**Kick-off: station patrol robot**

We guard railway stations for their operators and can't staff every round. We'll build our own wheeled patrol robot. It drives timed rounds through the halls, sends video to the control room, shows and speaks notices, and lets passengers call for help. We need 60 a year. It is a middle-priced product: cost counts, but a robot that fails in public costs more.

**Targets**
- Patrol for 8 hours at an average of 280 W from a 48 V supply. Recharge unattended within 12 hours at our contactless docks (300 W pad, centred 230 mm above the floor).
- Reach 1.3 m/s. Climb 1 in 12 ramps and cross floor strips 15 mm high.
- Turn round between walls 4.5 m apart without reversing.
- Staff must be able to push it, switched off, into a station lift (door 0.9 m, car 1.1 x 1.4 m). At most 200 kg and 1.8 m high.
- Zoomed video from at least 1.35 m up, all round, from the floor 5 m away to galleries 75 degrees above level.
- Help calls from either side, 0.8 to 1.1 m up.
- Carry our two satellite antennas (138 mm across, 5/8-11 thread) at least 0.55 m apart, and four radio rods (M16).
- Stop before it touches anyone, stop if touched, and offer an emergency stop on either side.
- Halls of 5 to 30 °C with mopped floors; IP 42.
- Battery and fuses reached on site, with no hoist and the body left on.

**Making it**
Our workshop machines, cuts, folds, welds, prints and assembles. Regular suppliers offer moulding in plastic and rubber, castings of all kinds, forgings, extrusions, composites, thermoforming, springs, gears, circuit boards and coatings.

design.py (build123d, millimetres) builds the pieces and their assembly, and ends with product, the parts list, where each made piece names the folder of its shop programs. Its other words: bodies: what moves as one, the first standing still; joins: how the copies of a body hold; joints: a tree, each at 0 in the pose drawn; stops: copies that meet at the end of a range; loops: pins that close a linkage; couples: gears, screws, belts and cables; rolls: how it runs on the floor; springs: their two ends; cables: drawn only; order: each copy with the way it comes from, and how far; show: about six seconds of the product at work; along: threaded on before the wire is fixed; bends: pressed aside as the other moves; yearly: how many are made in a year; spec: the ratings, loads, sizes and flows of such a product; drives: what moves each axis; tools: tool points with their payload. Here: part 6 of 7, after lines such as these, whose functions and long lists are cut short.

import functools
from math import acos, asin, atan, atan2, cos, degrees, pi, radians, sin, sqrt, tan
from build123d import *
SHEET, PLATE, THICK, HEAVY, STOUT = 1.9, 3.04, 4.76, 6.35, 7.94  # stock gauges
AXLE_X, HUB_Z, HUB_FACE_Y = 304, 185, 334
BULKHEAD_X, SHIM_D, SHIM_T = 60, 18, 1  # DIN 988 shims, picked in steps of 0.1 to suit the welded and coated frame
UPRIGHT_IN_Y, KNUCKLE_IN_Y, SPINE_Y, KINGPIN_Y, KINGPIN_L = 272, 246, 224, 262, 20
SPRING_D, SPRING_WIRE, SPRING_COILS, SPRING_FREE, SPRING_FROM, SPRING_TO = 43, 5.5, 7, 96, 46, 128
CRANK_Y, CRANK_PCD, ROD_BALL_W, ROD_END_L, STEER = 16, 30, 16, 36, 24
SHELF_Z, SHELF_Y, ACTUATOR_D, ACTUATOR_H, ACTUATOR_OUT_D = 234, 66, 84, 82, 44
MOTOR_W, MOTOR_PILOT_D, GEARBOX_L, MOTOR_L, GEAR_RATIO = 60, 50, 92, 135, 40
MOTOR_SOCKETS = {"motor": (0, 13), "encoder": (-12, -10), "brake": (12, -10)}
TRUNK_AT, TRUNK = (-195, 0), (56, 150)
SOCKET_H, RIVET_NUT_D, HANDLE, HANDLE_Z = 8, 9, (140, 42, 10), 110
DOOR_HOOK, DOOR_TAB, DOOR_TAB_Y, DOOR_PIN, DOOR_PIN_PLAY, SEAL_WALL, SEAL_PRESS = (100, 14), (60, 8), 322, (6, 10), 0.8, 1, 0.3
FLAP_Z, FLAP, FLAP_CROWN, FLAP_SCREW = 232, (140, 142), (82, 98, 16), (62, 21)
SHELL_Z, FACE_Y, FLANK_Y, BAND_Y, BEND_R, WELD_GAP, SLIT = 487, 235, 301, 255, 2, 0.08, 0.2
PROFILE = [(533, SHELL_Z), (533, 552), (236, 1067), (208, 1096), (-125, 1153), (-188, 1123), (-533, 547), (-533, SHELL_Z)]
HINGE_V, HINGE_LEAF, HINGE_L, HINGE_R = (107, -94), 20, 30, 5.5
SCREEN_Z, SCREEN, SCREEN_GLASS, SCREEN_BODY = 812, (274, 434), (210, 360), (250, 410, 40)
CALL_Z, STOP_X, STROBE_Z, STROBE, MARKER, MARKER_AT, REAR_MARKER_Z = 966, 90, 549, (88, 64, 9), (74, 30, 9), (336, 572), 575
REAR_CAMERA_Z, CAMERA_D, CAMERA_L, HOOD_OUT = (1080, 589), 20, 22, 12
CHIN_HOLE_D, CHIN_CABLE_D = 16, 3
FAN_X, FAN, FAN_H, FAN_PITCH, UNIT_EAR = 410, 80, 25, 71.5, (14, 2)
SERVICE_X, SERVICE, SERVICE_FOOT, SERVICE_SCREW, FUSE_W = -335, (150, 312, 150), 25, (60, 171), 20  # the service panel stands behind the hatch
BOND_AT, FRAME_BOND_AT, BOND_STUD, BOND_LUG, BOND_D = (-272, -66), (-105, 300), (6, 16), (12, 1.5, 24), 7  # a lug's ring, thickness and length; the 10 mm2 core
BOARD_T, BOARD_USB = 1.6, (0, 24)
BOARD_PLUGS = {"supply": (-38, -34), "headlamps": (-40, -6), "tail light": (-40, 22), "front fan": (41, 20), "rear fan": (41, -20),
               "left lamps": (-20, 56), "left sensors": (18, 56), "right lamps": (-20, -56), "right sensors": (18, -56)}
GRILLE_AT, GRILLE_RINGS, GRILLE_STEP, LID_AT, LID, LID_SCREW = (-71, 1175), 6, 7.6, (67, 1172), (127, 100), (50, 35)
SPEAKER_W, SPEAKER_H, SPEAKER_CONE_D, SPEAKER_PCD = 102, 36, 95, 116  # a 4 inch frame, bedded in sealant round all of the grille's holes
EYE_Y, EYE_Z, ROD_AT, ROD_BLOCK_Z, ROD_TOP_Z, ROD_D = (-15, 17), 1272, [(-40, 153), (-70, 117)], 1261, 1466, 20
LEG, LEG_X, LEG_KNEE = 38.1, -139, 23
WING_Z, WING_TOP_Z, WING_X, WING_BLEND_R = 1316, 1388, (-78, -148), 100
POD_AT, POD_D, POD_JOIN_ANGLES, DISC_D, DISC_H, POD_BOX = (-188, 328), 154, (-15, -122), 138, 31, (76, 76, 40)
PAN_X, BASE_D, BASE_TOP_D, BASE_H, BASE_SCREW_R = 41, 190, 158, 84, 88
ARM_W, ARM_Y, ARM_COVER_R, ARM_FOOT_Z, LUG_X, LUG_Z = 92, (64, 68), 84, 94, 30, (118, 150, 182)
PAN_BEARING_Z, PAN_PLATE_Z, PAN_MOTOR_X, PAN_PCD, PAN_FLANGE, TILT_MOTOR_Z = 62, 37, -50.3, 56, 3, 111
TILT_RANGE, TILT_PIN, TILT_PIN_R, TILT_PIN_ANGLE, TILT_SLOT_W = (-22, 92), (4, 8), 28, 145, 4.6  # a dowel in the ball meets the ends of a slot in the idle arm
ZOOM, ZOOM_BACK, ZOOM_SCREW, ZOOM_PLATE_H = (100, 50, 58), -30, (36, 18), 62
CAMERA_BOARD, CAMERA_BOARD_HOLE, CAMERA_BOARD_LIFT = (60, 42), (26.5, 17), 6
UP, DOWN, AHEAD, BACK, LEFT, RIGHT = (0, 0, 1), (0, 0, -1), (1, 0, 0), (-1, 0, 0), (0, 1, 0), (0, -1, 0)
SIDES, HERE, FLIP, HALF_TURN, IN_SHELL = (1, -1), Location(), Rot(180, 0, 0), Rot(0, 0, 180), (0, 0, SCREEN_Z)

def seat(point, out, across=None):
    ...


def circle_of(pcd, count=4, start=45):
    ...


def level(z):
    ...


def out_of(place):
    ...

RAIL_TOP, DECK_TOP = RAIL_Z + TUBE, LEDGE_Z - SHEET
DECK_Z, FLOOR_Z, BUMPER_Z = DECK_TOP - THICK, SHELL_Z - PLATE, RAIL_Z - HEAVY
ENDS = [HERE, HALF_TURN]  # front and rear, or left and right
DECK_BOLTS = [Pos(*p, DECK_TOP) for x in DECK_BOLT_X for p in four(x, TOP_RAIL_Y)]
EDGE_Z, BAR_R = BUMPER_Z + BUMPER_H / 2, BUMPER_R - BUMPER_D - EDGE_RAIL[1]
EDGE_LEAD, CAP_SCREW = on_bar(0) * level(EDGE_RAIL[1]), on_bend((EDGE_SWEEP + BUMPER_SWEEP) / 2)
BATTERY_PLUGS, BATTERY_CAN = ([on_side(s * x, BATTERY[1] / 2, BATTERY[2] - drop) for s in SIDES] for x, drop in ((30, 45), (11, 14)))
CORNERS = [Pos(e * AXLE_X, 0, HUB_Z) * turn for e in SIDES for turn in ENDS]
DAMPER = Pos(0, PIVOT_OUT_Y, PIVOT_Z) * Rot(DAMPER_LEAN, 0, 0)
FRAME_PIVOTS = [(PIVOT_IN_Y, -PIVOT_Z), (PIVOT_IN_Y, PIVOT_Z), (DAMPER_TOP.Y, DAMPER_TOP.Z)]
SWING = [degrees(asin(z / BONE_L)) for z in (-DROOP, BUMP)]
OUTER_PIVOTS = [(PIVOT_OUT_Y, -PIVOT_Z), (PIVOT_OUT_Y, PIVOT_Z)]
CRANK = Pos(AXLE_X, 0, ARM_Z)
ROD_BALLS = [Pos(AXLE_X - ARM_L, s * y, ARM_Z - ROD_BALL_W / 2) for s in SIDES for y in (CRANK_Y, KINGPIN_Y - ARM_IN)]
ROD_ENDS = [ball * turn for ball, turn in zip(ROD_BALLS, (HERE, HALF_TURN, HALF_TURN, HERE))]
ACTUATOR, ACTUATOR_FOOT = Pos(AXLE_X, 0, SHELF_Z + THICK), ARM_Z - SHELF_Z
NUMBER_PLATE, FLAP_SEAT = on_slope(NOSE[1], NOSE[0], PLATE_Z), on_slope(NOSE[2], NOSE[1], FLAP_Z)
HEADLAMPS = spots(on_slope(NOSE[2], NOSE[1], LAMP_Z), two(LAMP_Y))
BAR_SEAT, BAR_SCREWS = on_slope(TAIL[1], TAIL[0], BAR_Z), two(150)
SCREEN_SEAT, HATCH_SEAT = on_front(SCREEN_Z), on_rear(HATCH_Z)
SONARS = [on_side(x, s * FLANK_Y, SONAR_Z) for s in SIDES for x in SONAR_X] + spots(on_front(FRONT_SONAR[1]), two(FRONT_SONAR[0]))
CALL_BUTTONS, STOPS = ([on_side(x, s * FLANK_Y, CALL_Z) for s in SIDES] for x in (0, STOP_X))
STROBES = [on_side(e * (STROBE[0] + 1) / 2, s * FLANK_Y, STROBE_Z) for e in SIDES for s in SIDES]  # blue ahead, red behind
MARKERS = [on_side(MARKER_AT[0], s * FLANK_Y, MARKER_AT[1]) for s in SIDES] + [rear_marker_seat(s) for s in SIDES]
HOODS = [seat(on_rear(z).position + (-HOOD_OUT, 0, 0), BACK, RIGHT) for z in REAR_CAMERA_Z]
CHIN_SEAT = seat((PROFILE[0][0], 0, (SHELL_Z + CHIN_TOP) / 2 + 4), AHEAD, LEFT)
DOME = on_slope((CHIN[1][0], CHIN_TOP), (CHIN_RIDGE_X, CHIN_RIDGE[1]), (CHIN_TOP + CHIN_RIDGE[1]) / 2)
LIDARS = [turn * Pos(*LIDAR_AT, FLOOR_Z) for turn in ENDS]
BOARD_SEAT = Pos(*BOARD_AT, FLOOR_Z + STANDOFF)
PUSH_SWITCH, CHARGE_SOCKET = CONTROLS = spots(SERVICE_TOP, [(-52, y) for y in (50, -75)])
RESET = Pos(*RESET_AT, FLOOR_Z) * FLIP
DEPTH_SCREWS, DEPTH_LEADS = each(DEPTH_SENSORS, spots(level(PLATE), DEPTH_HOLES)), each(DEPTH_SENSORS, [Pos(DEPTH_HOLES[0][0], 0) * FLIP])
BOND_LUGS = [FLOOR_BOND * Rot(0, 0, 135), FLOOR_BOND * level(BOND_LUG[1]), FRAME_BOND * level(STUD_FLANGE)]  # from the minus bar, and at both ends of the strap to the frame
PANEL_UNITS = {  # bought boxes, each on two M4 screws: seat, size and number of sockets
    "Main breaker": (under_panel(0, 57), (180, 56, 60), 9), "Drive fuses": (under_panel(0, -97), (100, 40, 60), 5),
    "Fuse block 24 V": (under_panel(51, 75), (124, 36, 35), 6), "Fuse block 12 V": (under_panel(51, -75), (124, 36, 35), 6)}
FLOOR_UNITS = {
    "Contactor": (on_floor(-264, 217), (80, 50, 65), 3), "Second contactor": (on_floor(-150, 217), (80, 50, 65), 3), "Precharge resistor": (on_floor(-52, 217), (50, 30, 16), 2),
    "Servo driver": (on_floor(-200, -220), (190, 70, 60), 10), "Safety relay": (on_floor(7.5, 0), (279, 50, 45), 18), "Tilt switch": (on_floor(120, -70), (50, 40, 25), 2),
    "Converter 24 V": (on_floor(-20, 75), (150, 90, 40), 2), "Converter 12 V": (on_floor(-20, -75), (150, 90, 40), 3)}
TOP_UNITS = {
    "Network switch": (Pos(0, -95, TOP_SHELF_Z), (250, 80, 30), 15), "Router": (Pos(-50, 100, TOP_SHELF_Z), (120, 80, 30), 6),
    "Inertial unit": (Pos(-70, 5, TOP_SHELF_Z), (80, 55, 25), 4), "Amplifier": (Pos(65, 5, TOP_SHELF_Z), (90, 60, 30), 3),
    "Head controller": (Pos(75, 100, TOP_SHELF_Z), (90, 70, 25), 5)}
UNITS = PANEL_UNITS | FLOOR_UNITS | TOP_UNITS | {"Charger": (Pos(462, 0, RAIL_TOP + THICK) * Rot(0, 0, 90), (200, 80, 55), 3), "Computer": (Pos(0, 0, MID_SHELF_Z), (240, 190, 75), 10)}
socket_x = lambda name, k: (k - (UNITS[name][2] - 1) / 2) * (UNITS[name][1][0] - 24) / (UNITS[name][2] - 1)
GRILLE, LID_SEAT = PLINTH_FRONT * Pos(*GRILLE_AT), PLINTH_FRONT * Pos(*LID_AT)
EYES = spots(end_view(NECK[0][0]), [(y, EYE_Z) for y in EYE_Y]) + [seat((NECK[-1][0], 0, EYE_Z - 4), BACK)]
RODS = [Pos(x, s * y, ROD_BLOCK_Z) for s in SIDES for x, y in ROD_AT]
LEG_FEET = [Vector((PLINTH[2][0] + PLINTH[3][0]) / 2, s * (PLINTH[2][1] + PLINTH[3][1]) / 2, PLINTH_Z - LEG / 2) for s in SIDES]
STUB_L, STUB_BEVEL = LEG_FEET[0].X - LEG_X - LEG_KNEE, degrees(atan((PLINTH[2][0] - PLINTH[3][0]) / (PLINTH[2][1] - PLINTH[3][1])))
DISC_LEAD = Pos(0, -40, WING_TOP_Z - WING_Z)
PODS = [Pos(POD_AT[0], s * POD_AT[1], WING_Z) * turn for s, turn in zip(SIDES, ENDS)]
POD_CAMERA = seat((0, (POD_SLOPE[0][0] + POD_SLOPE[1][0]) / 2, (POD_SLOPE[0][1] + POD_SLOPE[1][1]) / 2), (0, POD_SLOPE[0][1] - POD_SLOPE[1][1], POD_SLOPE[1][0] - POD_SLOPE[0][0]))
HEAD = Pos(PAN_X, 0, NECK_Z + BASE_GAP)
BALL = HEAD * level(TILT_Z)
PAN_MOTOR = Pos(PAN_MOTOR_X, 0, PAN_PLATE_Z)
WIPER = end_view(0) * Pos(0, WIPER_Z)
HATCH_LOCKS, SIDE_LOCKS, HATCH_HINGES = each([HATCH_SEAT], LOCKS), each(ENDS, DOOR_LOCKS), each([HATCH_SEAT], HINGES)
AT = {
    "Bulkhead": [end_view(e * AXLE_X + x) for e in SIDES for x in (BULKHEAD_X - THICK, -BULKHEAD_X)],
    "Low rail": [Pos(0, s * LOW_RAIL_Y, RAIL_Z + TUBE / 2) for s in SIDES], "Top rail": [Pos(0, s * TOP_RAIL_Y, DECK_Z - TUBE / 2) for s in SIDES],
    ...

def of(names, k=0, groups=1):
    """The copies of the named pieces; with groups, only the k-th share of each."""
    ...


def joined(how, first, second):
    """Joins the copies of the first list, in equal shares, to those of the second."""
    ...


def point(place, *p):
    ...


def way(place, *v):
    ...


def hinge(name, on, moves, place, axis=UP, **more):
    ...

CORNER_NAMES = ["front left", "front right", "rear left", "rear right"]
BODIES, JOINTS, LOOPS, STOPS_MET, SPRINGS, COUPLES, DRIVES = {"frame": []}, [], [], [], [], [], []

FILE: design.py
for k, (c, place) in enumerate(zip(CORNER_NAMES, CORNERS)):
    side, damper, seats = k % 2, place * DAMPER, of("Wheel bearing outer, Retainer", k, 4)
    lower, upper, upright, wheel = (f"{c} {link}" for link in ("lower wishbone", "upper wishbone", "upright", "wheel"))
    for j, (bone, piece) in enumerate(((lower, "Lower wishbone"), (upper, "Upper wishbone"))):
        BODIES[bone] = of(piece, k, 4) + of("Wishbone bush, Outer pin, Outer pin nut", 2 * k + j, 8)
    BODIES[upright] = of("Upright bush", k, 4) + (of("Carrier, Kingpin bush", side, 2) if k < 2 else seats + of("Upright, Gearbox, Drive motor, Gearbox screw, Motor screw", side, 2))
    BODIES[f"{c} damper rod"], BODIES[f"{c} damper"] = of("Damper rod, Bump rubber, Damper spacer", k, 4), of("Damper body, Spring nut, Spring", k, 4)
    BODIES[wheel] = of("Wheel bearing inner, Spindle, Circlip, Rim, Tyre, Valve, Hub cap, Wheel bolt", k, 4) + (of("Gearbox output", side, 2) if k > 1 else [])
    JOINTS += [hinge(f"{c} suspension", "frame", lower, place * Pos(0, *FRAME_PIVOTS[0]), AHEAD, range=SWING),
               hinge(upright, lower, upright, place * Pos(0, *OUTER_PIVOTS[0]), AHEAD),
               hinge(upper, "frame", upper, place * Pos(0, *FRAME_PIVOTS[1]), AHEAD),
               hinge(f"{c} damper eye", "frame", f"{c} damper rod", place * Pos(0, *FRAME_PIVOTS[2]), AHEAD),
               {**hinge(f"{c} damper", f"{c} damper rod", f"{c} damper", damper, DOWN), "type": "slide"}]
    LOOPS += [{"between": [body, upper], "at": point(damper, 0, 0, 0), "axis": AHEAD} for body in (upright, f"{c} damper")]
    STOPS_MET += [{"joint": f"{c} suspension", "at": angle, "between": of(f"Damper body, {stop}", k, 4)} for angle, stop in zip(SWING, ("Damper rod", "Bump rubber"))]
    SPRINGS += [{"copy": f"Spring-{k + 1}", "from": [f"{c} damper", point(damper, 0, 0, SPRING_FROM)], "to": [f"{c} damper rod", point(damper, 0, 0, SPRING_TO)]}]
    if k < 2:
        BODIES[f"{c} knuckle"] = seats + of("Knuckle, Retainer screw, Kingpin, Thrust ring, Steering arm, Steering arm screw", side, 2) + of("Rod ball, Ball bolt, Ball nut", 2 * side + 1, 4)
        BODIES[f"{c} tie rod"] = of("Tie rod, Tie rod nut, Rod end", side, 2)
        JOINTS += [hinge(f"{c} kingpin", upright, f"{c} knuckle", Pos(*point(place, 0, KINGPIN_Y, 0))),
                   {**hinge(f"{c} tie rod", "crank", f"{c} tie rod", ROD_BALLS[2 * side], LEFT), "type": "ball"}]
        LOOPS += [{"between": [f"{c} tie rod", f"{c} knuckle"], "at": point(ROD_BALLS[2 * side + 1], 0, 0, 0), "axis": UP, "type": "ball"}]
    JOINTS += [hinge(wheel, f"{c} knuckle" if k < 2 else upright, wheel, Pos(*point(place, 0, HUB_FACE_Y, 0)), LEFT)]
    if k > 1:
        BODIES[f"{c} rotor"] = of("Drive rotor, Gearbox input, Input screw", side, 2)
        JOINTS += [hinge(f"{c} rotor", upright, f"{c} rotor", Pos(*point(place, 0, UPRIGHT_IN_Y, 0)), LEFT)]
        COUPLES += [{"follows": f"{c} rotor", "drive": wheel, "ratio": GEAR_RATIO, "between": of("Gearbox input, Gearbox output", side, 2), "unit": True}]
        DRIVES += [{"joint": wheel, "by": of("Drive motor, Drive rotor", side, 2), "rated": 40, "peak": 80, "speed": 450, "brake": True}]  # 1.27 N m x 40 x 0.94, held to what the gearbox bears; 1.45 m/s

BODIES |= {
    "crank": of("Crank, Crank screw, Actuator output") + of("Rod ball, Ball bolt, Ball nut", 0, 4) + of("Rod ball, Ball bolt, Ball nut", 2, 4),
    "fork": of("Fork, Arm seal, Arm cover, Arm cover screw, Pan spindle, Pan spindle screw, Pan bearing inner, Pan wheel, Pan wheel screw, Slip ring rotor, Slip ring coupling")
            + of("Tilt bearing outer, Tilt motor, Tilt plug, Tilt plate, Tilt motor screw, Tilt plate screw, Tilt belt") + ["Home magnet-1", "Home sensor-2"],
    "ball": of("Ball back, Ball front, Ball seal, Ball screw, Drive trunnion, Idle trunnion, Tilt stop pin, Tilt bearing inner, Tilt wheel, Tilt set screw, Zoom plate, Zoom plate screw")
            + of("Zoom camera, Zoom camera screw, Camera board, Camera board screw, Window, Infrared lamp, Infrared lamp screw, Light sensor, Wiper servo, Wiper seal") + ["Home magnet-2"],
    "pan rotor": of("Pan rotor, Pan pinion, Pan pinion screw"), "tilt rotor": of("Tilt rotor, Tilt pinion, Tilt pinion screw"), "wiper": of("Wiper shaft, Wiper arm, Wiper carrier, Wiper blade, Wiper screw"),
    "hatch": of("Hatch, Pull, Hinge leaf, Leaf screw, Hatch lock, Hatch lock nut"),
    **{f"{n.lower()} lock {k + 1}": of(f"{n} lock plug, {n} cam, {n} cam washer, {n} cam screw", k, count) for n, count in (("Hatch", 2), ("Door", 4)) for k in range(count)}}

JOINTS = [hinge("steering", "frame", "crank", CRANK, range=[-STEER, STEER]), *JOINTS,
          hinge("pan", "frame", "fork", HEAD), hinge("pan rotor", "frame", "pan rotor", HEAD * PAN_MOTOR),
          hinge("tilt", "fork", "ball", BALL, RIGHT, range=TILT_RANGE), hinge("tilt rotor", "fork", "tilt rotor", HEAD * level(TILT_MOTOR_Z), RIGHT),
          hinge("wiper", "ball", "wiper", BALL * WIPER, range=[0, 130]),
          hinge("hatch", "frame", "hatch", HATCH_HINGES[0] * level(HINGE_R), RIGHT, range=[0, 180], holds_by="hand", after={"hatch lock 1": 90, "hatch lock 2": 90}),
          *[hinge(f"hatch lock {k + 1}", "hatch", f"hatch lock {k + 1}", HATCH_LOCKS[k], holds_by=of("Hatch lock plug, Hatch lock", k, 2)) for k in (0, 1)],
          *[hinge(f"door lock {k + 1}", "frame", f"door lock {k + 1}", SIDE_LOCKS[k], holds_by=of("Door lock plug, Door lock", k, 4)) for k in range(4)]]
COUPLES += [{"follows": f"{axis.lower()} rotor", "drive": axis.lower(), "between": [f"{axis} wheel-1", f"{axis} pinion-1"], "belt": f"{axis} belt-1"} for axis in ("Pan", "Tilt")]
STOPS_MET += [{"joint": "hatch", "at": 0, "between": ["Hatch-1", "Hatch seal-1"]}, {"joint": "hatch", "at": 180, "between": ["Hinge leaf-1", "Hinge-1"]},
              *[{"joint": "tilt", "at": angle, "between": ["Tilt stop pin-1", "Fork-1"]} for angle in TILT_RANGE]]
DRIVES += [{"joint": "steering", "by": of("Steering actuator, Actuator output"), "rated": 30, "peak": 60, "speed": 60},
           {"joint": "pan", "by": of("Pan motor, Pan rotor"), "rated": 0.55, "peak": 0.7, "speed": 100},  # 0.18 N m x 4 at a standstill
           {"joint": "tilt", "by": of("Tilt motor, Tilt rotor"), "rated": 0.28, "peak": 0.35, "speed": 60},  # 0.095 N m x 3.75 at a standstill
           {"joint": "wiper", "by": of("Wiper servo, Wiper shaft"), "rated": 0.12, "peak": 0.25, "speed": 180}]

COVER_CORNERS = of("Front left corner, Front right corner, Rear right corner, Rear left corner")
FENDERS, ARCHES = ([copy for k in (0, 1) for copy in of(f"Left-hand {piece}, Right-hand {piece}", k, 2)] for piece in ("fender", "arch"))
# Screws in drives, hubs and steering have thread locker, which no join names
JOINS = [
    *[[bulkhead, rail, "weld"] for bulkhead in of("Bulkhead") for rail in of("Low rail, Top rail")],  # MIG fillets
    *joined("weld", of("Bulkhead", 0, 2), "Steering shelf"), *joined("weld", "Low rail", "Battery tray"), *joined("weld", "Bumper bar", "Bumper plate"),
    *joined("weld", "Brace", "Low rail"), *joined("weld", "Brace", ["Bulkhead-2"]), *joined("weld", "Frame stud", ["Bulkhead-3"]),
    *joined("weld", "Left flank, Right flank, Hatch spacer", "Saddle"), *joined("weld", "Hatch frame", "Hatch spacer"), *joined("weld", "Panel spacer", "Left flank, Right flank"), *joined("weld", "Panel frame", "Panel spacer"),  # TIG
    *joined("glue", "Hatch spacer, Hatch frame", "Saddle, Hatch spacer"), *joined("glue", "Panel spacer, Panel frame", "Left flank, Right flank, Panel spacer"),  # seam sealer all round, before the paint
    *joined("weld", COVER_CORNERS, "Nose, Tail"), *joined("weld", FENDERS, "Nose, Tail"), *joined("weld", FENDERS, COVER_CORNERS), *joined("weld", ARCHES, COVER_CORNERS),
    *joined("weld", ARCHES, FENDERS), *joined("weld", "Arch face", ARCHES), *joined("weld", "Arch liner", "Arch face"), *joined("weld", "Fender tab", FENDERS), *joined("weld", "Door hook", "Door"), *joined("weld", "Door pin", "Door"),
    *[seam for wall, plates in (("Plinth", "Plinth foot, Plinth top"), ("Neck", "Plinth top, Neck top")) for plate in of(plates) for seam in joined("weld", f"{wall} front, {wall} rear", [plate])],
    *joined("weld", "Plinth front, Neck front", "Plinth rear, Neck rear"), *joined("weld", "Speaker stud", "Plinth front"),
    *joined("weld", "Left stub, Right stub", "Plinth rear"), *joined("weld", "Knee", "Left stub, Right stub"), *joined("weld", "Leg", "Knee"), *joined("weld", "Leg", "Wing floor"),
    *[seam for plate in ("Wing floor", "Wing top") for seam in joined("weld", "Wing front, Wing rear, Pod band, Wing blend", plate)],
    *[[copy, ("Top" if k < len(DECK_BOLTS) else "Low") + f" rail-{1 if AT['Rivet nut'][k].position.Y > 0 else 2}", "crimp"] for k, copy in enumerate(of("Rivet nut"))],
    *joined("press", "Tray nut", "Battery tray"), *joined("press", "Deck nut", "Deck"), *joined("press", "Floor nut, Floor unit nut, Standoff, Floor stud", "Floor"),
    *joined("press", "Panel standoff", "Panel frame"), *joined("press", "Neck nut", "Neck front"), *joined("press", "Chin grommet", "Saddle"), *joined("press", "Tab nut", "Fender tab"),
    *joined("press", "Number plate nut, Nose nut", "Nose"), *joined("press", "Plinth nut", "Plinth foot"), *joined("press", "Plinth lid nut", "Plinth front"), *joined("press", "Pod nut", "Wing floor"),
    *joined("press", "Wishbone bush", [bone for k in range(4) for bone in of("Lower wishbone, Upper wishbone", k, 4)]),
    *joined("press", "Upright bush", "Carrier, Upright"), *joined("press", "Kingpin bush", "Carrier"), *joined("press", "Damper spacer", "Damper rod"),
    *joined("press", "Wheel bearing inner", "Spindle"), *joined("snap", "Circlip", "Spindle"),
    *joined("press", "Tyre", "Rim"), *joined("press", "Valve", "Rim"), *joined("press", "Hub cap", "Rim"), *joined("snap", "Safety edge", "Edge rail"),
    *joined("glue", "Door seal", "Left side panel, Right side panel"), *joined("glue", "Charging coil", "Flap"),
    *joined("glue", "Hatch seal", "Hatch frame"), *joined("glue", "Screen seal", "Saddle"), *joined("glue", "Pull", "Hatch"), *joined("glue", "Camera hood", "Saddle"), *joined("glue", "Dome camera", "Chin"),
    *joined("glue", "Rear camera", "Camera hood"), *joined("glue", "Plinth foot", "Saddle"), *joined("glue", "Speaker", "Plinth front"),  # with sealant
    *joined("glue", "Panel seal", "Panel frame"), *joined("glue", "Head seal", "Neck top"), *joined("glue", "Plinth lid seal", "Plinth front"), *joined("glue", "Pod vent", "Pod box"),
    *joined("press", "Pan bearing inner", "Pan spindle"), *joined("press", "Slip ring coupling", "Pan spindle"), *joined("press", "Slip ring rotor", "Slip ring coupling"),
    *joined("glue", "Home sensor", "Head base, Fork"), *joined("glue", "Home magnet", "Fork, Ball back"), *joined("glue", "Arm seal, Tilt plug", "Fork"), *joined("glue", "Ball seal, Tilt stop pin", "Ball back"),
    *joined("glue", "Tilt bearing outer", "Fork"), *joined("press", "Tilt bearing inner", "Drive trunnion, Idle trunnion"), *joined("press", "Drive trunnion, Idle trunnion", "Ball back"),
    *joined("glue", "Infrared lamp", "Ball front"),  # screwed down on heat-conducting silicone, which seals their holes
    *joined("glue", "Window, Light sensor, Wiper servo", "Ball front"), *joined("glue", "Wiper carrier", "Wiper arm")]


def put(copies, come=None, travel=60, **more):
    """Steps that fit these copies; each comes along its own z unless a way is given, as a direction or as 1 or -1 along that z."""
    steps = {}
    for copy in of(copies) if isinstance(copies, str) else copies:
        name, _, number = copy.rpartition("-")
        steps.setdefault(tuple(come if isinstance(come, (tuple, list)) else way(AT[name][int(number) - 1], 0, 0, come or 1)), []).append(copy)
    return [{"put": names, "from": direction, "travel": travel, **more} for direction, names in steps.items()]


def through_roof(name, first):
    """Steps for what is fitted inside the plinth: off its seat by first, over to the opening in the middle, and down."""
    moves = [Vector(way(place, 0, 0, first)) for place in AT[name]]
    return [{"put": [copy], "path": [list(move), [PAN_X - (place.position + move).X, -place.position.Y, 0], [0, 0, -200]]} for copy, place, move in zip(of(name), AT[name], moves)]


def then(*lists):
    """One piece after the other, each along its own z."""
    return [step for names in lists for step in put(names)]


def group(name, first, steps, come, travel):
    return [{"group": name, "steps": [{"put": of(first) if isinstance(first, str) else first}, *steps]}, {"put": ["@" + name], "from": come, "travel": travel}]


def bearings(name, k, groups, come):
    return put(of(f"{name} bearing inner, {name} bearing outer", k, groups), come)


def corner_steps(k):
    c, side, out = CORNER_NAMES[k], k % 2, way(CORNERS[k], *LEFT)
    mine, pair, inward = (lambda names: of(names, k, 4)), (lambda names: of(names, side, 2)), [-v for v in out]
    hub = [*bearings("Wheel", 2 * k, 8, out), *bearings("Wheel", 2 * k + 1, 8, out), *then(mine("Retainer"), pair("Retainer screw") if k < 2 else [], mine("Spindle")), *put(mine("Circlip"), -1)]
    if k < 2:
        hub = [*put(pair("Kingpin bush"), travel=14), *group(f"{c} knuckle", pair("Knuckle"), hub + put(pair("Steering arm"), UP) + then(pair("Steering arm screw")), out, 80),
               *put(pair("Thrust ring"), AHEAD, 50), *then(pair("Kingpin"))]
    else:
        hub += [*put(pair("Gearbox, Gearbox output, Gearbox input"), inward, 120), *put(pair("Gearbox screw"), travel=90),
                *put(pair("Drive motor, Drive rotor"), inward), *then(pair("Motor screw"), pair("Input screw"))]
    bones = [step for j, piece in enumerate(("Lower wishbone", "Upper wishbone")) for step in group(f"{c} {piece.lower()}", mine(piece), then(of("Wishbone bush", 2 * k + j, 8)), out, 120)]
    damper = [*put(mine("Spring"), -1, 140), *[step for nut in mine("Spring nut") for step in put([nut], 1, 70)], *then(mine("Damper spacer"))]
    return [*bones, *group(f"{c} damper", mine("Damper body, Damper rod, Bump rubber"), damper, out, 160),
            *put(mine("Pivot shim"), out, 40), *put(mine("Inner pin"), travel=140), *group(f"{c} hub", pair("Carrier" if k < 2 else "Upright"), then(mine("Upright bush")) + hub, out, 260),
            *put(mine("Outer pin"), travel=120), *put(mine("Inner pin nut, Outer pin nut"), travel=20)]


def tie_rod_steps(k):
    ends = [step for j in (2 * k, 2 * k + 1) for step in put(of("Rod end, Rod ball", j, 4), way(ROD_ENDS[j], *RIGHT))]
    return group(f"tie rod {k + 1}", of("Tie rod", k, 2), put(of("Tie rod nut", k, 2), -1) + ends, DOWN, 40)


def lock_steps(name, k):
    return [*put(of(f"{name} lock, {name} lock plug", k, 2)), *put(of(f"{name} lock nut", k, 2)), *put(of(f"{name} cam", k, 2), -1), *then(of(f"{name} cam washer", k, 2), of(f"{name} cam screw", k, 2))]


def side_steps(k):
    out, mine = (LEFT, RIGHT)[k], lambda names: of(names, k, 2)
    door = group(f"door {k + 1}", mine("Door"), put(mine("Door hook"), (RIGHT, LEFT)[k]) + then(mine("Door pin")), out, 60)
    locks = [step for j in (2 * k, 2 * k + 1) for step in put(of("Door lock, Door lock plug", j, 4))]
    steps = group(f"side {k + 1}", [of("Left side panel, Right side panel")[k]], [*put(mine("Door seal"), out), *door, *locks, *then(mine("Door lock nut")), *put(mine("Door cam"), -1),
                 *then(mine("Door cam washer"), mine("Door cam screw"))], out, 160)
    return [steps[0], {"put": steps[1]["put"], "path": [[0, 0, DOOR_TAB[1] + 2], [160 * v for v in out]]}]


def bumper_steps(k):
    out, mine = (AHEAD, BACK)[k], lambda names: of(names, k, 2)
    steps = [*put(mine("Bumper bar"), out), *put(mine("Edge rail"), out), *then(mine("Edge rail screw")), *put(mine("Safety edge"), out)]
    for j in (2 * k, 2 * k + 1):
        steps += put(of("Edge cap", j, 4), way(AT["Edge cap screw"][j], *DOWN))
    return group(f"bumper {k + 1}", mine("Bumper plate"), steps + then(mine("Edge cap screw")), DOWN, 60)


def flank_steps(k):
    piece, mine = ("Left flank", "Right flank")[k], lambda names: of(names, k, 2)
    frame = group(f"panel frame {k + 1}", mine("Panel frame"), put(mine("Panel standoff"), -1), (RIGHT, LEFT)[k], 60)
    return group(piece.lower(), piece, put(mine("Panel spacer"), -1) + frame, (LEFT, RIGHT)[k], 80)


def cover_steps(k):
    """Welding one half of the lower cover."""
    steps = []
    for j, out in zip((2 * k, 2 * k + 1), (way(ENDS[k], 0, s, 0) for s in SIDES)):
        tab = group(f"tab {j + 1}", of("Fender tab", j, 4), then(of("Tab nut", j, 4)), [-v for v in out], 150)
        face = group(f"arch face {j + 1}", of("Arch face", j, 4), put(of("Arch liner", j, 4), [-v for v in out]), out, 60)
        steps += [*put([COVER_CORNERS[j]], out, 140), *put([FENDERS[j]], way(ENDS[k], *BACK), 450), *tab, *put([ARCHES[j]], out), *face]
    return steps


BALL_STEPS = [
    *put(["Home magnet-2"], -1), *group("zoom", "Zoom plate", then("Zoom camera", "Zoom camera screw", "Camera board", "Camera board screw"), AHEAD, 100), *then("Zoom plate screw", "Ball seal"),
    *group("ball front", "Ball front", [*then("Window", "Infrared lamp", "Infrared lamp screw", "Light sensor"), *put("Wiper seal", BACK), *put("Wiper servo, Wiper shaft", BACK),
                                        *group("wiper", "Wiper arm", put("Wiper carrier, Wiper blade", BACK, 10), AHEAD, 20), *then("Wiper screw")], AHEAD, 100),
    *then("Ball screw")]
FORK_STEPS = [
    *put(["Home magnet-1"], DOWN), *put("Pan spindle", DOWN), *then("Pan spindle screw"), *bearings("Tilt", 0, 2, LEFT), *bearings("Tilt", 1, 2, RIGHT),
    *group("ball", "Ball back", BALL_STEPS, UP, 150), *then("Drive trunnion, Idle trunnion", "Tilt stop pin", "Tilt wheel", "Tilt set screw"), *put(["Home sensor-2"], -1),
    *group("tilt motor", "Tilt motor, Tilt rotor", then("Tilt plate", "Tilt motor screw", "Tilt pinion", "Tilt pinion screw"), LEFT, 70),
    {"put": of("Tilt belt"), "in_place": "threaded"}, *then("Tilt plate screw", "Tilt plug", "Arm seal", "Arm cover", "Arm cover screw")]
# The pan belt goes on while the spindle's end is free; the slip ring comes last, and pulls out of its coupling when the belt is changed
HEAD_STEPS = [
    *put(["Home sensor-1"], DOWN, 100), *group("pan housing", "Pan housing", bearings("Pan", 0, 2, UP) + bearings("Pan", 1, 2, UP), DOWN, 90), *then("Pan housing screw"),
    *group("fork", "Fork", FORK_STEPS, UP, 60), *put("Pan wheel", DOWN, 70), *put("Pan wheel screw", travel=10),
    *group("pan motor", "Pan plate", [*put("Pan motor, Pan rotor", DOWN), *then("Pan motor screw", "Pan pinion", "Pan pinion screw")], DOWN, 70),
    {"put": of("Pan belt"), "in_place": "threaded"}, *then("Pan plate screw"), *put("Slip ring coupling", DOWN, 80),
    *group("slip ring", "Slip ring plate", [*put("Slip ring, Slip ring rotor", DOWN), *then("Slip ring screw")], DOWN, 70), *then("Slip ring plate screw")]
TOP_STEPS = [
    *then("Plinth nut"), *group("plinth front", "Plinth front", then("Plinth lid nut", "Speaker stud"), UP, 170), *put("Plinth rear", BACK), *then("Plinth top"),
    *group("neck front", "Neck front", then("Neck nut"), UP, 70), *put("Neck rear", BACK), *then("Neck top"), *put("Left stub, Right stub", BACK), *put("Knee", BACK), *put("Leg", UP),
    *group("wing", "Wing floor", then("Pod nut", "Wing front, Wing rear", "Wing blend", "Pod band", "Wing top"), UP, 60),
    *through_roof("Speaker", 20), *through_roof("Speaker nut", 50), *then("Plinth lid seal", "Plinth lid", "Plinth lid screw", "Neck screw", "Neck camera"), *through_roof("Neck camera nut", 35),
    *[step for k in (0, 1) for step in group(f"rod block {k + 1}", of("Rod block", k, 2), then(of("Rod block seal", k, 2)), (LEFT, RIGHT)[k], 120)],
    *then("Rod antenna seal", "Rod antenna"), *through_roof("Rod antenna nut", 40),
    *[step for k in (0, 1) for step in group(f"disc antenna {k + 1}", of("Disc antenna", k, 2), then(of("Disc antenna seal", k, 2)), UP, 60)], *put("Disc antenna bolt", travel=120),
    *[step for k in (0, 1) for step in group(f"pod {k + 1}", of("Pod box", k, 2), [*put(of("Pod vent, Pod camera nut", k, 2), UP), *then(of("Pod camera", k, 2))], DOWN, 60)], *then("Pod screw"),
    *then("Head seal"), *group("head", "Head base", HEAD_STEPS, UP, 200),
    *[{"put": [copy], "path": [[0, 0, 70], [x, y, 0], [0, 0, 250]]} for copy, (x, y) in zip(of("Head washer, Head screw"), 2 * circle_of(40))]]
SHELL_STEPS = [
    *put("Hatch spacer", -1), *put("Hatch frame", -1), *flank_steps(0), *flank_steps(1),
    *then("Hatch seal", "Panel seal", "Screen seal", "Screen, Screen glass"), *put("Screen bracket", -1), *then("Screen screw", "Sonar, Sonar face", "Sonar nut", "Call button, Call cap, Stop button, Stop cap", "Call button nut, Stop button nut"),
    *then("Strobe bezel, Marker bezel", "Blue strobe, Red strobe, Marker lamp", "Lamp screw"),
    *then("Chin grommet"), *put("Chin", AHEAD), *then("Chin screw", "Dome camera", "Camera hood", "Rear camera"),
    *group("hatch", "Hatch", put("Pull", -1) + then("Hinge, Hinge leaf", "Leaf screw"), out_of(HATCH_SEAT), 60), *then("Hinge screw"), *lock_steps("Hatch", 0), *lock_steps("Hatch", 1),
    *group("top", "Plinth foot", TOP_STEPS, UP, 60), *then("Plinth screw")]
RACK_STEPS = [
    *then("Floor nut, Floor unit nut"), *put("Standoff, Floor stud", DOWN), *put("Lidar, Depth sensor", DOWN),
    *then("Lidar screw, Depth sensor screw", "Reset button, Reset cap", "Reset button nut", ["Bond lug-1"], ["Bond lug-2"], ["Bond nut-1"]),
    *then("Fan", "Fan screw", ", ".join(FLOOR_UNITS), "Floor unit screw", "Lamp board", "Board screw", "Post", "Post foot screw"),
    *group("service panel", "Service panel", then(", ".join(PANEL_UNITS), "Fuse unit screw", "Push switch, Charge socket", "Control nut"), UP, 60), *then("Service panel screw"),
    *put("Slot nut", UP, 200), *group("middle shelf", "Middle shelf", then("Computer", "Computer screw"), UP, 220), *then("Shelf screw"),
    *group("top shelf", "Top shelf", then(", ".join(TOP_UNITS), "Top unit screw"), UP, 60), *then("Post top screw")]
ORDER = [
    {"put": of("Low rail")}, *put("Bulkhead", UP, 80), *put("Brace", BACK, 200), *put("Top rail", UP), *put("Steering shelf", LEFT, 200), *put("Battery tray", UP),
    *then("Frame stud", "Rivet nut", "Tray nut", ["Bond lug-3"], ["Bond nut-2"]),
    *put("Steering actuator, Actuator output", UP, 240), *then("Actuator screw"), *put("Crank", BACK, 150), *then("Crank screw"),
    *[step for k in range(4) for step in corner_steps(k)], *tie_rod_steps(0), *tie_rod_steps(1), *then("Ball bolt", "Ball nut"),
    *group("charger", "End shelf", then("Charger", "Charger screw"), AHEAD, 200), *then("End shelf bolt"), *put("Battery", LEFT, 660), *then("Battery bolt"),
    *group("deck", "Deck", then("Deck nut"), UP, 60), *then("Deck bolt"),
    *group("front cover", "Nose", [*cover_steps(0), *then("Number plate nut, Nose nut", "Number plate", "Number plate screw", "Headlamp, Headlamp lens", "Bezel screw", "Headlamp screw"),
                                   *group("flap", "Flap", then("Charging coil"), out_of(FLAP_SEAT), 40), *then("Flap screw")], AHEAD, 520),
    *group("rear cover", "Tail", [*cover_steps(1), *then("Tail light", "Tail light screw")], BACK, 520),
    *side_steps(0), *side_steps(1), *then("Ledge screw", "Side panel screw"),
    *bumper_steps(0), *bumper_steps(1), *then("Bumper bolt"),
    *[step for k in range(4) for step in group(f"{CORNER_NAMES[k]} wheel", of("Rim", k, 4), then(of("Valve", k, 4)) + put(of("Tyre", k, 4), travel=110) + then(of("Hub cap", k, 4)), way(CORNERS[k], *LEFT), 140)], *then("Wheel bolt"),
    *then("Spacer", "Trunk sleeve"), *group("rack", "Floor", RACK_STEPS, UP, 60), *then("Floor bolt"),
    *group("body", "Saddle", SHELL_STEPS, UP, 460),
    *[{"put": of("Foot screw", k, 2), "path": [[0, 0, 200], [0, s * 100, 0]]} for k, s in enumerate(SIDES)], *then("Flank panel", "Panel screw")]

# ---- Harness
POWER, PLUS, SIGNAL, NETWORK, SAFETY, BOND = "orange rubber", "red rubber", "black rubber", "blue rubber", "yellow rubber", "green rubber"
SPINE_Z, AXLE_WAY_Z, STEERING_WAY_Z, CAN_WAY_Z, RISER_X, FLOOR_WAY_Z, TRUNK_PITCH = 385, 350, 362, 370, 178, 535, (24, 15)  # under the deck, beside the rack and over the floor
AHEAD_WAYS = ["plus", "minus", "charger", "spare 1", "headlamps", "spare 2", "front edge", "steering CAN", "steering"]  # the two rows of cables in the trunk, from the left
BACK_WAYS = ["left brake", "tail light", "left encoder", "left motor", "right motor", "right encoder", "rear edge", "right brake"]
TRUNK_WAYS = {name: (TRUNK_AT[0] + s * TRUNK_PITCH[0] / 2, ((len(row) - 1) / 2 - k) * TRUNK_PITCH[1]) for s, row in zip(SIDES, (AHEAD_WAYS, BACK_WAYS)) for k, name in enumerate(row)}
TRUNK_WAYS |= {"battery CAN": (TRUNK_AT[0], -BOND_AT[1]), "bond": (TRUNK_AT[0], BOND_AT[1])}  # between the rows' ends


def cable(d, finish, *runs):
    """Straight runs through corners, with bends of four diameters; a body's name stands before the corners that lie on it."""
    corners, bodies, body = [], [], "frame"
    for run in runs:
        body = run if isinstance(run, str) else body
        for corner in [] if isinstance(run, str) else run if isinstance(run, list) else [run]:
            corners.append(Vector(corner))
            bodies.append(body)
    legs = [b - a for a, b in zip(corners, corners[1:])]
    wanted = [0, *(4 * d * tan(radians(a.get_angle(b)) / 2) for a, b in zip(legs, legs[1:])), 0]
    fits = [min(1, 0.95 * leg.length / max(a + b, 1)) for leg, a, b in zip(legs, wanted, wanted[1:])]
    backs = [0, *(w * min(f, g) for w, f, g in zip(wanted[1:], fits, fits[1:])), 0]
    return {"d": d, "finish": finish, "through": [[bodies[k + end], [round(v, 2) for v in corners[k + end] + leg.normalized() * backs[k + end] * (1 - 2 * end)], [round(v, 3) for v in leg.normalized()]]
                                                  for k, leg in enumerate(legs) for end in (0, 1)]}


def port(name, k, z):
    """Socket k of a unit, and the corner over it at height z."""
    place, (_, _, height), _ = UNITS[name]
    top = (place * Pos(socket_x(name, k), 0, height + SOCKET_H)).position
    return [top, (top.X, top.Y, z)]


def plug(name, z):
    top = (BOARD_SEAT * Pos(*BOARD_PLUGS.get(name, BOARD_USB), BOARD_T)).position
    return [top, (top.X, top.Y, z)]


def lead(place, depth, run, aside=0):
    """The back of a fitting, and the first corner behind it."""
    return [(place * Pos(aside, 0, -z)).position for z in (depth, depth + run)]


def back(run):
    return run[::-1]


def link(d, finish, start, end, z):
    """A cable between the sockets of two units, across at height z."""
    return cable(d, finish, port(*start, z), back(port(*end, z)))


def lane(name, x, z=SPINE_Z):
    return x, TRUNK_WAYS[name][1], z


def trunk(name, high, low=SPINE_Z):
    """Down through floor and deck."""
    return [(*TRUNK_WAYS[name], high), (*TRUNK_WAYS[name], low)]


def riser(end, y, low, high, out=0):
    return [(end * (RISER_X + out), y, low), (end * (RISER_X + out), y, high)]


def roof(x, y, low=1000, high=1200):
    return [(x, y, low), (x, y, high)]


def wing_way(s, aside):
    """From inside the plinth up a leg, and along the wing to a pod."""
    foot, z = LEG_FEET[s < 0] + (0, s * aside, 0), (WING_Z + WING_TOP_Z) / 2 + aside
    return [foot + (14, 0, 0), foot - (STUB_L, 0, 0), (LEG_X, foot.Y, foot.Z + LEG_KNEE), (LEG_X, foot.Y, z), (POD_AT[0], s * 240, z)]


def motor_cables(k):
    """Each hangs free from the trunk to its motor, which moves with the wheel."""
    side, cables = ("left", "right")[k], []
    for j, (name, d, finish, unit_name, socket, high) in enumerate((("motor", 7, POWER, "Servo driver", 5 - k, (635, 620)), ("encoder", 5, SIGNAL, "Servo driver", 7 - k, (650, 605)),
                                                                    ("brake", 4, SAFETY, "Safety relay", k, (560, 570)))):
        end, low = lead(AT["Drive motor"][k] * Pos(*MOTOR_SOCKETS[name]), MOTOR_L + SOCKET_H, 4 * d), AXLE_WAY_Z + 15 * j
        cables += [cable(d, finish, port(unit_name, socket, high[k]), trunk(f"{side} {name}", high[k], low), f"rear {side} upright", (end[1].X, end[1].Y, low), back(end))]
    return cables


def flank_cables(k):
    s, side = SIDES[k], ("left", "right")[k]
    lamps = [(MARKERS[k], 0), (STROBES[k], 0), (STROBES[2 + k], 0), (MARKERS[2 + k], 0)]
    sensors = [(next(p for p in SONARS[4:] if p.position.Y * s > 0), 20), (SONARS[2 * k], 20), (CALL_BUTTONS[k], 32), (SONARS[2 * k + 1], 20)]
    looms = []
    for chain, start in ((lamps, plug(f"{side} lamps", 535)), (sensors, plug(f"{side} sensors", 560))):
        for place, depth in chain:
            ahead = 2.2 * (1 if way(place, *AHEAD)[0] > 0 else -1)
            looms.append(cable(4, SIGNAL, start, back(lead(place, depth, 36, ahead))))
            start = lead(place, depth, 36, -ahead)
    return looms


def pod_cables(k):
    s, pod = SIDES[k], PODS[k]
    z, camera = (WING_Z + WING_TOP_Z) / 2, lead(pod * POD_CAMERA, CAMERA_L, 14)
    return [cable(3, NETWORK, port("Network switch", 6 + k, 960), roof(25, s * 94, high=1175), wing_way(s, -2), (POD_AT[0], camera[1].Y, z - 2), back(camera)),
            cable(3, SIGNAL, port("Inertial unit", 2 + k, 950), roof(25, s * 106, high=1175), wing_way(s, 2), back(lead(pod * DISC_LEAD, 0, WING_TOP_Z - z - 2)))]


on_head, on_ball = (lambda *points: [(HEAD * Pos(*p)).position for p in points]), (lambda *points: [(BALL * Pos(*p)).position for p in points])
BATTERY_LEADS, CAN_LEADS = ([lead(level(RAIL_TOP + SHEET) * socket * FLIP, SOCKET_H, run) for socket in sockets] for sockets, run in ((BATTERY_PLUGS, 32), (BATTERY_CAN, 20)))
BOND_LEADS, ACTUATOR_TOP = [lead(lug * seat((0, 0, BOND_D / 2 + 1), BACK), BOND_LUG[2], 30) for lug in BOND_LUGS], ACTUATOR.position.Z + ACTUATOR_H + SOCKET_H
GAP_X, PANEL_X = AXLE_X + BULKHEAD_X + 11, SERVICE_X + SERVICE[0] / 2 + 22
ROTOR_Z, CAN_X, IDLE_Y, BALL_WAY = PAN_PLATE_Z + 16, ZOOM_BACK - HEAVY - CAMERA_BOARD_LIFT - 7, -ARM_Y[1], ZOOM_PLATE_H / 2 + 7

# Rails:
#   48 V, 63 A fuse: battery (50 Ah, with its own 80 A fuse), wireless charger (5 A, up to 56.8 V) and charge socket (15 A) -> main breaker -> contactors, and on 15 A fuses both converters
#   48 V drives: plus through two contactors in a row, minus direct -> drive fuses -> on 40 A the servo driver (2 x 15 A, 35 A peak) -> each drive motor by a 7 mm cable, its encoder by a 5 mm one;
#       on 7.5 A the steering actuator (3 A, driver and encoder inside), whose CAN pair is looped through the servo driver to the computer
#   24 V, 15 A: converter -> fuse block -> computer (2.5 A on 5), network switch (3 A on 5), head controller (2 A on 3), safety relay with contactors, brakes and depth sensors (1.9 A on 3), the servo driver's logic (0.3 A on 2)
#   12 V, 15 A: converter -> fuse block -> lamp board (7 A on 10), screen (2 A on 3), amplifier (2 A on 3) -> speaker, router (1 A on 2), inertial unit (0.3 A on 1)
# Bond: the main breaker's minus bar -> 10 mm2 -> floor stud -> 10 mm2 -> frame stud, so that a core which chafes to the body blows its fuse; the lamp board's mounting holes are isolated
# Battery bus: computer -> the pack's protection board (charge, current, cells, temperature) -> wireless charger (coupling, current), by CAN; the robot starts for its dock with 12 % left, an hour of patrol, and docks anew if no current flows
# Stop circuit: both stop buttons, both safety edges, the field outputs of both scanners and both depth sensors, the tilt switch and the driver's speed outputs -> safety relay
#       -> the driver's quick-stop and torque-off inputs, both contactors and both brakes; the same cables take the relay's choice of field to scanners and depth sensors
#   Protective stop: on anything in a scanner's field, or on anything over 70 high or a drop of over 70 in a depth sensor's, the motors brake at 1.5 m/s2 and hold the robot;
#       contactors stay shut and brakes open, and it drives on by itself 2 s after the field has cleared. Within 4 m ahead of it the computer slows down beforehand
#   Fields lie along the way, 0.25 m wider than the bumper a side and toward the turn, and reach from the bumper's face 1.5 m up to the top speed of 1.45 m/s, 0.8 m up to 0.8 and 0.45 m up to 0.3, the most in reverse;
#       0.1 s of delay, 1.1 m/s2 on a wet floor and 0.35 m for feet and the sensors' error take 1.45, 0.72 and 0.42 m
#   Fields are off only up to 0.05 m/s, to dock or to creep off an edge; an edge then switches after 4 mm and stops the robot in 6 more, of the 15 that it can give
#   Emergency stop: a button, an edge, too high a speed (over 0.2 m/s once the tilt switch, which reads pitch alone, has found a ramp, and for 3 s after it lets go) or a protective stop that misses its ramp cuts torque, contactors and brakes at once
#       Only this waits for the reset button and both mirror contacts; after an edge alone the computer may ask to creep away from that edge
#   The second contactor closes 2 s after the first, when the resistor across it has filled the drives' capacitors with 1.2 A at most
#   The key switch opens the brakes with the contactors off, to push the robot; with a flat battery it does so on the charge socket's supply
# On the dock the computer switches the 12 V converter and the network's power off and sleeps (15 W in all): 9 h on the coil, or 3 h on the socket
# Lamp board: headlamps, tail light, strobes, markers and fans (the front one blows in, the rear one out) on its fused outputs, call buttons on its inputs, sonars on its RS-485 pair, USB to the computer
# Network switch, with power: lidars, cameras, dome camera; without: computer, router, head controller, and through the slip ring the camera board
# Head controller -> pan motor and pan home sensor, and through the slip ring -> tilt motor, tilt home sensor and 24 V for the camera board -> at 12 V zoom camera, infrared lamps, light sensor and wiper servo
# The red cables and their black returns are single cores, the others have several; plugs, and the ties that hold the cables to rails and posts, aren't drawn
POWER_CABLES = [
    *[cable(7, colour, port("Main breaker", 1 + k, FLOOR_WAY_Z), lane(pole, PANEL_X - 10, FLOOR_WAY_Z), trunk(pole, FLOOR_WAY_Z), lane(pole, end[1].X), (end[1].X, end[1].Y, SPINE_Z), back(end))
      for k, (pole, colour, end) in enumerate(zip(("plus", "minus"), (PLUS, SIGNAL), BATTERY_LEADS[::-1]))],
    cable(7, POWER, port("Main breaker", 3, FLOOR_WAY_Z), lane("charger", PANEL_X - 10, FLOOR_WAY_Z), trunk("charger", FLOOR_WAY_Z), lane("charger", 390), back(port("Charger", 2, SPINE_Z))),
    cable(7, POWER, port("Charger", 0, FLAP_Z), (490, 0, FLAP_Z), back(lead(FLAP_SEAT, -1, 35))),
    *[cable(7, POWER, port("Main breaker", 4 + k, 512), (PANEL_X, s * 90, 512), riser(-1, s * 90, 512, 575, -22), back(port(f"Converter {volts} V", 0, 575))) for k, (s, volts) in enumerate(zip(SIDES, (24, 12)))],
    cable(7, POWER, port("Main breaker", 6, FLOOR_WAY_Z), back(lead(CHARGE_SOCKET, 32, CHARGE_SOCKET.position.Z - 32 - FLOOR_WAY_Z))),
    cable(7, PLUS, port("Main breaker", 0, FLOOR_WAY_Z), [(PANEL_X, 138, z) for z in (FLOOR_WAY_Z, 595)], back(port("Contactor", 0, 595))),
    link(7, PLUS, ("Contactor", 2), ("Second contactor", 0), 590),
    cable(7, PLUS, port("Second contactor", 2, 658), (PANEL_X, 180, 658), [(PANEL_X, -40, z) for z in (658, FLOOR_WAY_Z)], back(port("Drive fuses", 0, FLOOR_WAY_Z))),
    link(7, SIGNAL, ("Main breaker", 8), ("Drive fuses", 1), 500),
    cable(BOND_D, BOND, port("Main breaker", 7, BOND_LEADS[0][0].Z), BOND_LEADS[0][0]),
    cable(BOND_D, BOND, BOND_LEADS[1][0], trunk("bond", BOND_LEADS[1][0].Z, DECK_Z - 20), back(BOND_LEADS[2])),
    *[cable(7, colour, port("Drive fuses", 4 - k, FLOOR_WAY_Z), [(PANEL_X, y, z) for z in (FLOOR_WAY_Z, high)], back(port("Servo driver", k, high))) for k, (colour, y, high) in enumerate(((SIGNAL, -138, 592), (PLUS, -115, 604)))],
    cable(7, POWER, port("Drive fuses", 2, FLOOR_WAY_Z), lane("steering", PANEL_X - 10, FLOOR_WAY_Z), trunk("steering", FLOOR_WAY_Z, STEERING_WAY_Z), lane("steering", 90, STEERING_WAY_Z),
          (170, -12, STEERING_WAY_Z), (AXLE_X, -12, STEERING_WAY_Z), (AXLE_X, -12, ACTUATOR_TOP)),
    *[cable(3, PLUS, port("Precharge resistor", k, 640 + 10 * k), [Vector(p) + (0, 4, 0) for p in back(port("Second contactor", 2 - 2 * k, 640 + 10 * k))]) for k in (0, 1)],
    *motor_cables(0), *motor_cables(1),
    cable(6, POWER, port("Converter 24 V", 1, 590), (PANEL_X + 14, 85, 590), (PANEL_X + 14, 85, 550), back(port("Fuse block 24 V", 2, 550))),
    cable(6, POWER, port("Converter 12 V", 2, 590), (PANEL_X + 14, -105, 590), (PANEL_X + 14, -105, 545), back(port("Fuse block 12 V", 3, 545))),
    cable(5, POWER, port("Fuse block 24 V", 0, 565), riser(-1, 125, 565, 990), back(port("Head controller", 3, 990))),
    cable(6, POWER, port("Fuse block 24 V", 1, 565), riser(-1, 105, 565, 830), back(port("Computer", 1, 830))),
    cable(6, POWER, port("Fuse block 24 V", 3, 565), riser(-1, 77, 565, 990), back(port("Network switch", 14, 990))),
    cable(5, POWER, port("Fuse block 24 V", 4, 570), (-30, 50, 570), back(port("Safety relay", 8, 570))),
    cable(4, POWER, port("Fuse block 24 V", 5, 550), (PANEL_X - 14, 10, 550), (PANEL_X - 14, -150, 550), (PANEL_X - 14, -185, 580), back(port("Servo driver", 2, 580))),
    cable(6, POWER, port("Fuse block 12 V", 0, 565), (-140, -39, 565), back(plug("supply", 565))),
    cable(5, POWER, port("Fuse block 12 V", 1, 572), (210, -80, 572), back(lead(SCREEN_SEAT * Pos(0, 120), SCREEN_BODY[2] + SOCKET_H, 60, -8))),
    cable(4, POWER, port("Fuse block 12 V", 2, 565), riser(-1, -72, 565, 925), back(port("Router", 0, 925))),
    cable(4, POWER, port("Fuse block 12 V", 4, 565), riser(-1, -90, 565, 925), back(port("Inertial unit", 0, 925))),
    cable(4, POWER, port("Fuse block 12 V", 5, 565), riser(-1, -130, 565, 935), back(port("Amplifier", 2, 935)))]

STOP_CABLES = [
    *[cable(5, SAFETY, port("Safety relay", 2 + k, 647 + 5 * k), (STOP_X, SIDES[k] * 200, 647 + 5 * k), back(lead(STOPS[k], 32, FLANK_Y - 32 - 200))) for k in (0, 1)],
    cable(4, SAFETY, port("Safety relay", 4, 610), trunk("front edge", 610), lane("front edge", GAP_X), (GAP_X, 0, EDGE_Z), EDGE_LEAD.position),
    cable(4, SAFETY, port("Safety relay", 5, 585), trunk("rear edge", 585, SPINE_Z + 7), (-GAP_X, 0, SPINE_Z + 7), (-GAP_X, 0, EDGE_Z), (HALF_TURN * EDGE_LEAD).position),
    cable(4, SAFETY, port("Safety relay", 6, 635), [(PANEL_X, 96, z) for z in (635, 550)], (-400, 114, 550), back(lead(RESET, 32, 550 - 32 - FLOOR_Z))),
    cable(4, SAFETY, port("Safety relay", 7, 660), [(PANEL_X, 56, z) for z in (660, 550)], (SERVICE_X, 47, 550), back(lead(PUSH_SWITCH, 32, PUSH_SWITCH.position.Z - 32 - 550))),
    *[cable(4, SAFETY, port("Safety relay", 9 + k, 620 + 10 * k), (-90, 185, 620 + 10 * k), back(port(name, 1, 620 + 10 * k))) for k, name in enumerate(("Contactor", "Second contactor"))],
    cable(5, SAFETY, port("Safety relay", 11, 640), (-90, -185, 640), back(port("Servo driver", 3, 640))),
    cable(4, SAFETY, lead(LIDARS[1] * FLIP, 0, 45, 2.7), (-400, -270, 529), (-60, -270, 529), (60, -200, 605), back(port("Safety relay", 12, 605))),
    cable(4, SIGNAL, port("Safety relay", 13, 615), riser(1, 60, 615, 815), back(port("Computer", 7, 815))),
    cable(4, SAFETY, lead(LIDARS[0] * FLIP, 0, 45, 2.7), (400, 215, 529), (200, 110, 600), back(port("Safety relay", 14, 600))),
    cable(4, SAFETY, lead(DEPTH_LEADS[1], 0, 40), (-440, -235, FLOOR_Z + 40), (-390, -262, 540), (-60, -262, 540), (75, -195, 580), back(port("Safety relay", 15, 580))),
    cable(4, SAFETY, lead(DEPTH_LEADS[0], 0, 20), (470, 90, FLOOR_Z + 20), (320, 85, 590), back(port("Safety relay", 16, 590))),
    link(4, SAFETY, ("Safety relay", 17), ("Tilt switch", 1), 556)]
SIGNAL_CABLES = [
    cable(5, SIGNAL, port("Servo driver", 8, 600), (-160, -110, 600), trunk("steering CAN", 600, STEERING_WAY_Z), lane("steering CAN", 60, STEERING_WAY_Z), (150, 12, STEERING_WAY_Z), (AXLE_X, 12, STEERING_WAY_Z), (AXLE_X, 12, ACTUATOR_TOP)),
    cable(5, SIGNAL, port("Servo driver", 9, 665), riser(-1, -175, 665, 815, -18), back(port("Computer", 0, 815))),
    cable(3, SIGNAL, port("Converter 12 V", 1, 620), riser(1, -75, 620, 800), back(port("Computer", 8, 800))),
    cable(4, SIGNAL, port("Computer", 9, 795), back(riser(1, 80, 672, 795)), trunk("battery CAN", 672, CAN_WAY_Z), lane("battery CAN", CAN_LEADS[1][1].X, CAN_WAY_Z), (CAN_LEADS[1][1].X, CAN_LEADS[1][1].Y, CAN_WAY_Z), back(CAN_LEADS[1])),
    cable(4, SIGNAL, CAN_LEADS[0], (CAN_LEADS[0][1].X, CAN_LEADS[0][1].Y, CAN_WAY_Z), [lane("battery CAN", x, CAN_WAY_Z) for x in (CAN_LEADS[0][1].X, 390)], back(port("Charger", 1, 290))),
    cable(5, SIGNAL, plug("headlamps", 530), (165, -6, 530), (120, 12, 580), (-150, 12, 580), trunk("headlamps", 580), lane("headlamps", 440), back(lead(HEADLAMPS[0], 30, 32, 10))),
    cable(5, SIGNAL, lead(HEADLAMPS[0], 30, 26, -10), back(lead(HEADLAMPS[1], 30, 26))),
    cable(4, SIGNAL, plug("tail light", 525), (160, 22, 525), (120, 37.5, 600), trunk("tail light", 600, SPINE_Z + 7), (-440, 12, SPINE_Z + 7), back(lead(HALF_TURN * BAR_SEAT, 0, 30))),
    cable(5, NETWORK, port("Computer", 2, 845), riser(-1, -55, 845, 940), back(port("Network switch", 0, 940))),
    cable(4, SIGNAL, port("Computer", 3, 855), riser(-1, 20, 855, 940), back(port("Inertial unit", 1, 940))),
    cable(4, SIGNAL, port("Computer", 4, 850), riser(1, 25, 850, 945), back(port("Amplifier", 1, 945))),
    cable(6, SIGNAL, port("Computer", 5, 835), (170, 8, 835), back(lead(SCREEN_SEAT * Pos(0, 120), SCREEN_BODY[2] + SOCKET_H, 45, 8))),
    cable(4, SIGNAL, port("Computer", 6, 825), back(riser(1, 45, 600, 825)), back(plug("USB", 560))),
    link(5, NETWORK, ("Network switch", 4), ("Router", 1), 950), link(5, NETWORK, ("Network switch", 10), ("Head controller", 2), 955),
    cable(5, NETWORK, lead(LIDARS[0] * FLIP, 0, 32, -2.7), (400, 200, 516), riser(1, 125, 516, 975), back(port("Network switch", 12, 975))),
    cable(5, NETWORK, lead(LIDARS[1] * FLIP, 0, 32, -2.7), (-420, -200, 516), (-330, -175, 580), riser(-1, -180, 580, 955, 20), back(port("Network switch", 1, 955))),
    cable(CHIN_CABLE_D, NETWORK, lead(DOME, 10, 3.6), (PROFILE[0][0] + 7, 0, CHIN_SEAT.position.Z), (480, 0, CHIN_SEAT.position.Z), (440, -60, 550), riser(1, -110, 550, 980), back(port("Network switch", 13, 980))),
    cable(3, NETWORK, lead(HOODS[1], CAMERA_L, 50), (-430, -170, REAR_CAMERA_Z[1]), (-300, -170, 650), riser(-1, -145, 650, 968, 20), back(port("Network switch", 2, 968))),
    cable(3, NETWORK, lead(HOODS[0], CAMERA_L, 40), back(port("Network switch", 3, 1000))),
    cable(3, NETWORK, lead(EYES[2], CAMERA_L, 22), (-24, 0, 1020), back(port("Network switch", 5, 960))),
    *[cable(3, NETWORK, lead(EYES[k], CAMERA_L, 36), (117, EYE_Y[k], 1020), back(port("Network switch", 8 + k, 1045))) for k in (0, 1)],
    *pod_cables(0), *pod_cables(1), *flank_cables(0), *flank_cables(1),
    *[cable(3, SIGNAL, lead(rod, 28, 22), back(roof(-12 - 10 * (k % 2), rod.position.Y / 2, 1020, 1210)), back(port("Router", 2 + k, 965))) for k, rod in enumerate(RODS)],
    cable(4, SIGNAL, lead(GRILLE, SHEET + SPEAKER_H, 53), (103, GRILLE_AT[0], 1030), back(port("Amplifier", 0, 965))),
    cable(3, SIGNAL, plug("front fan", 530), (320, 20, 530), (335, 20, 500), (FAN_X - FAN / 2, 20, 500)),
    cable(3, SIGNAL, plug("rear fan", 525), (310, -100, 525), (100, -128, 493), (-290, -128, 493), (-350, -30, 493), (FAN / 2 - FAN_X, -30, 493))]
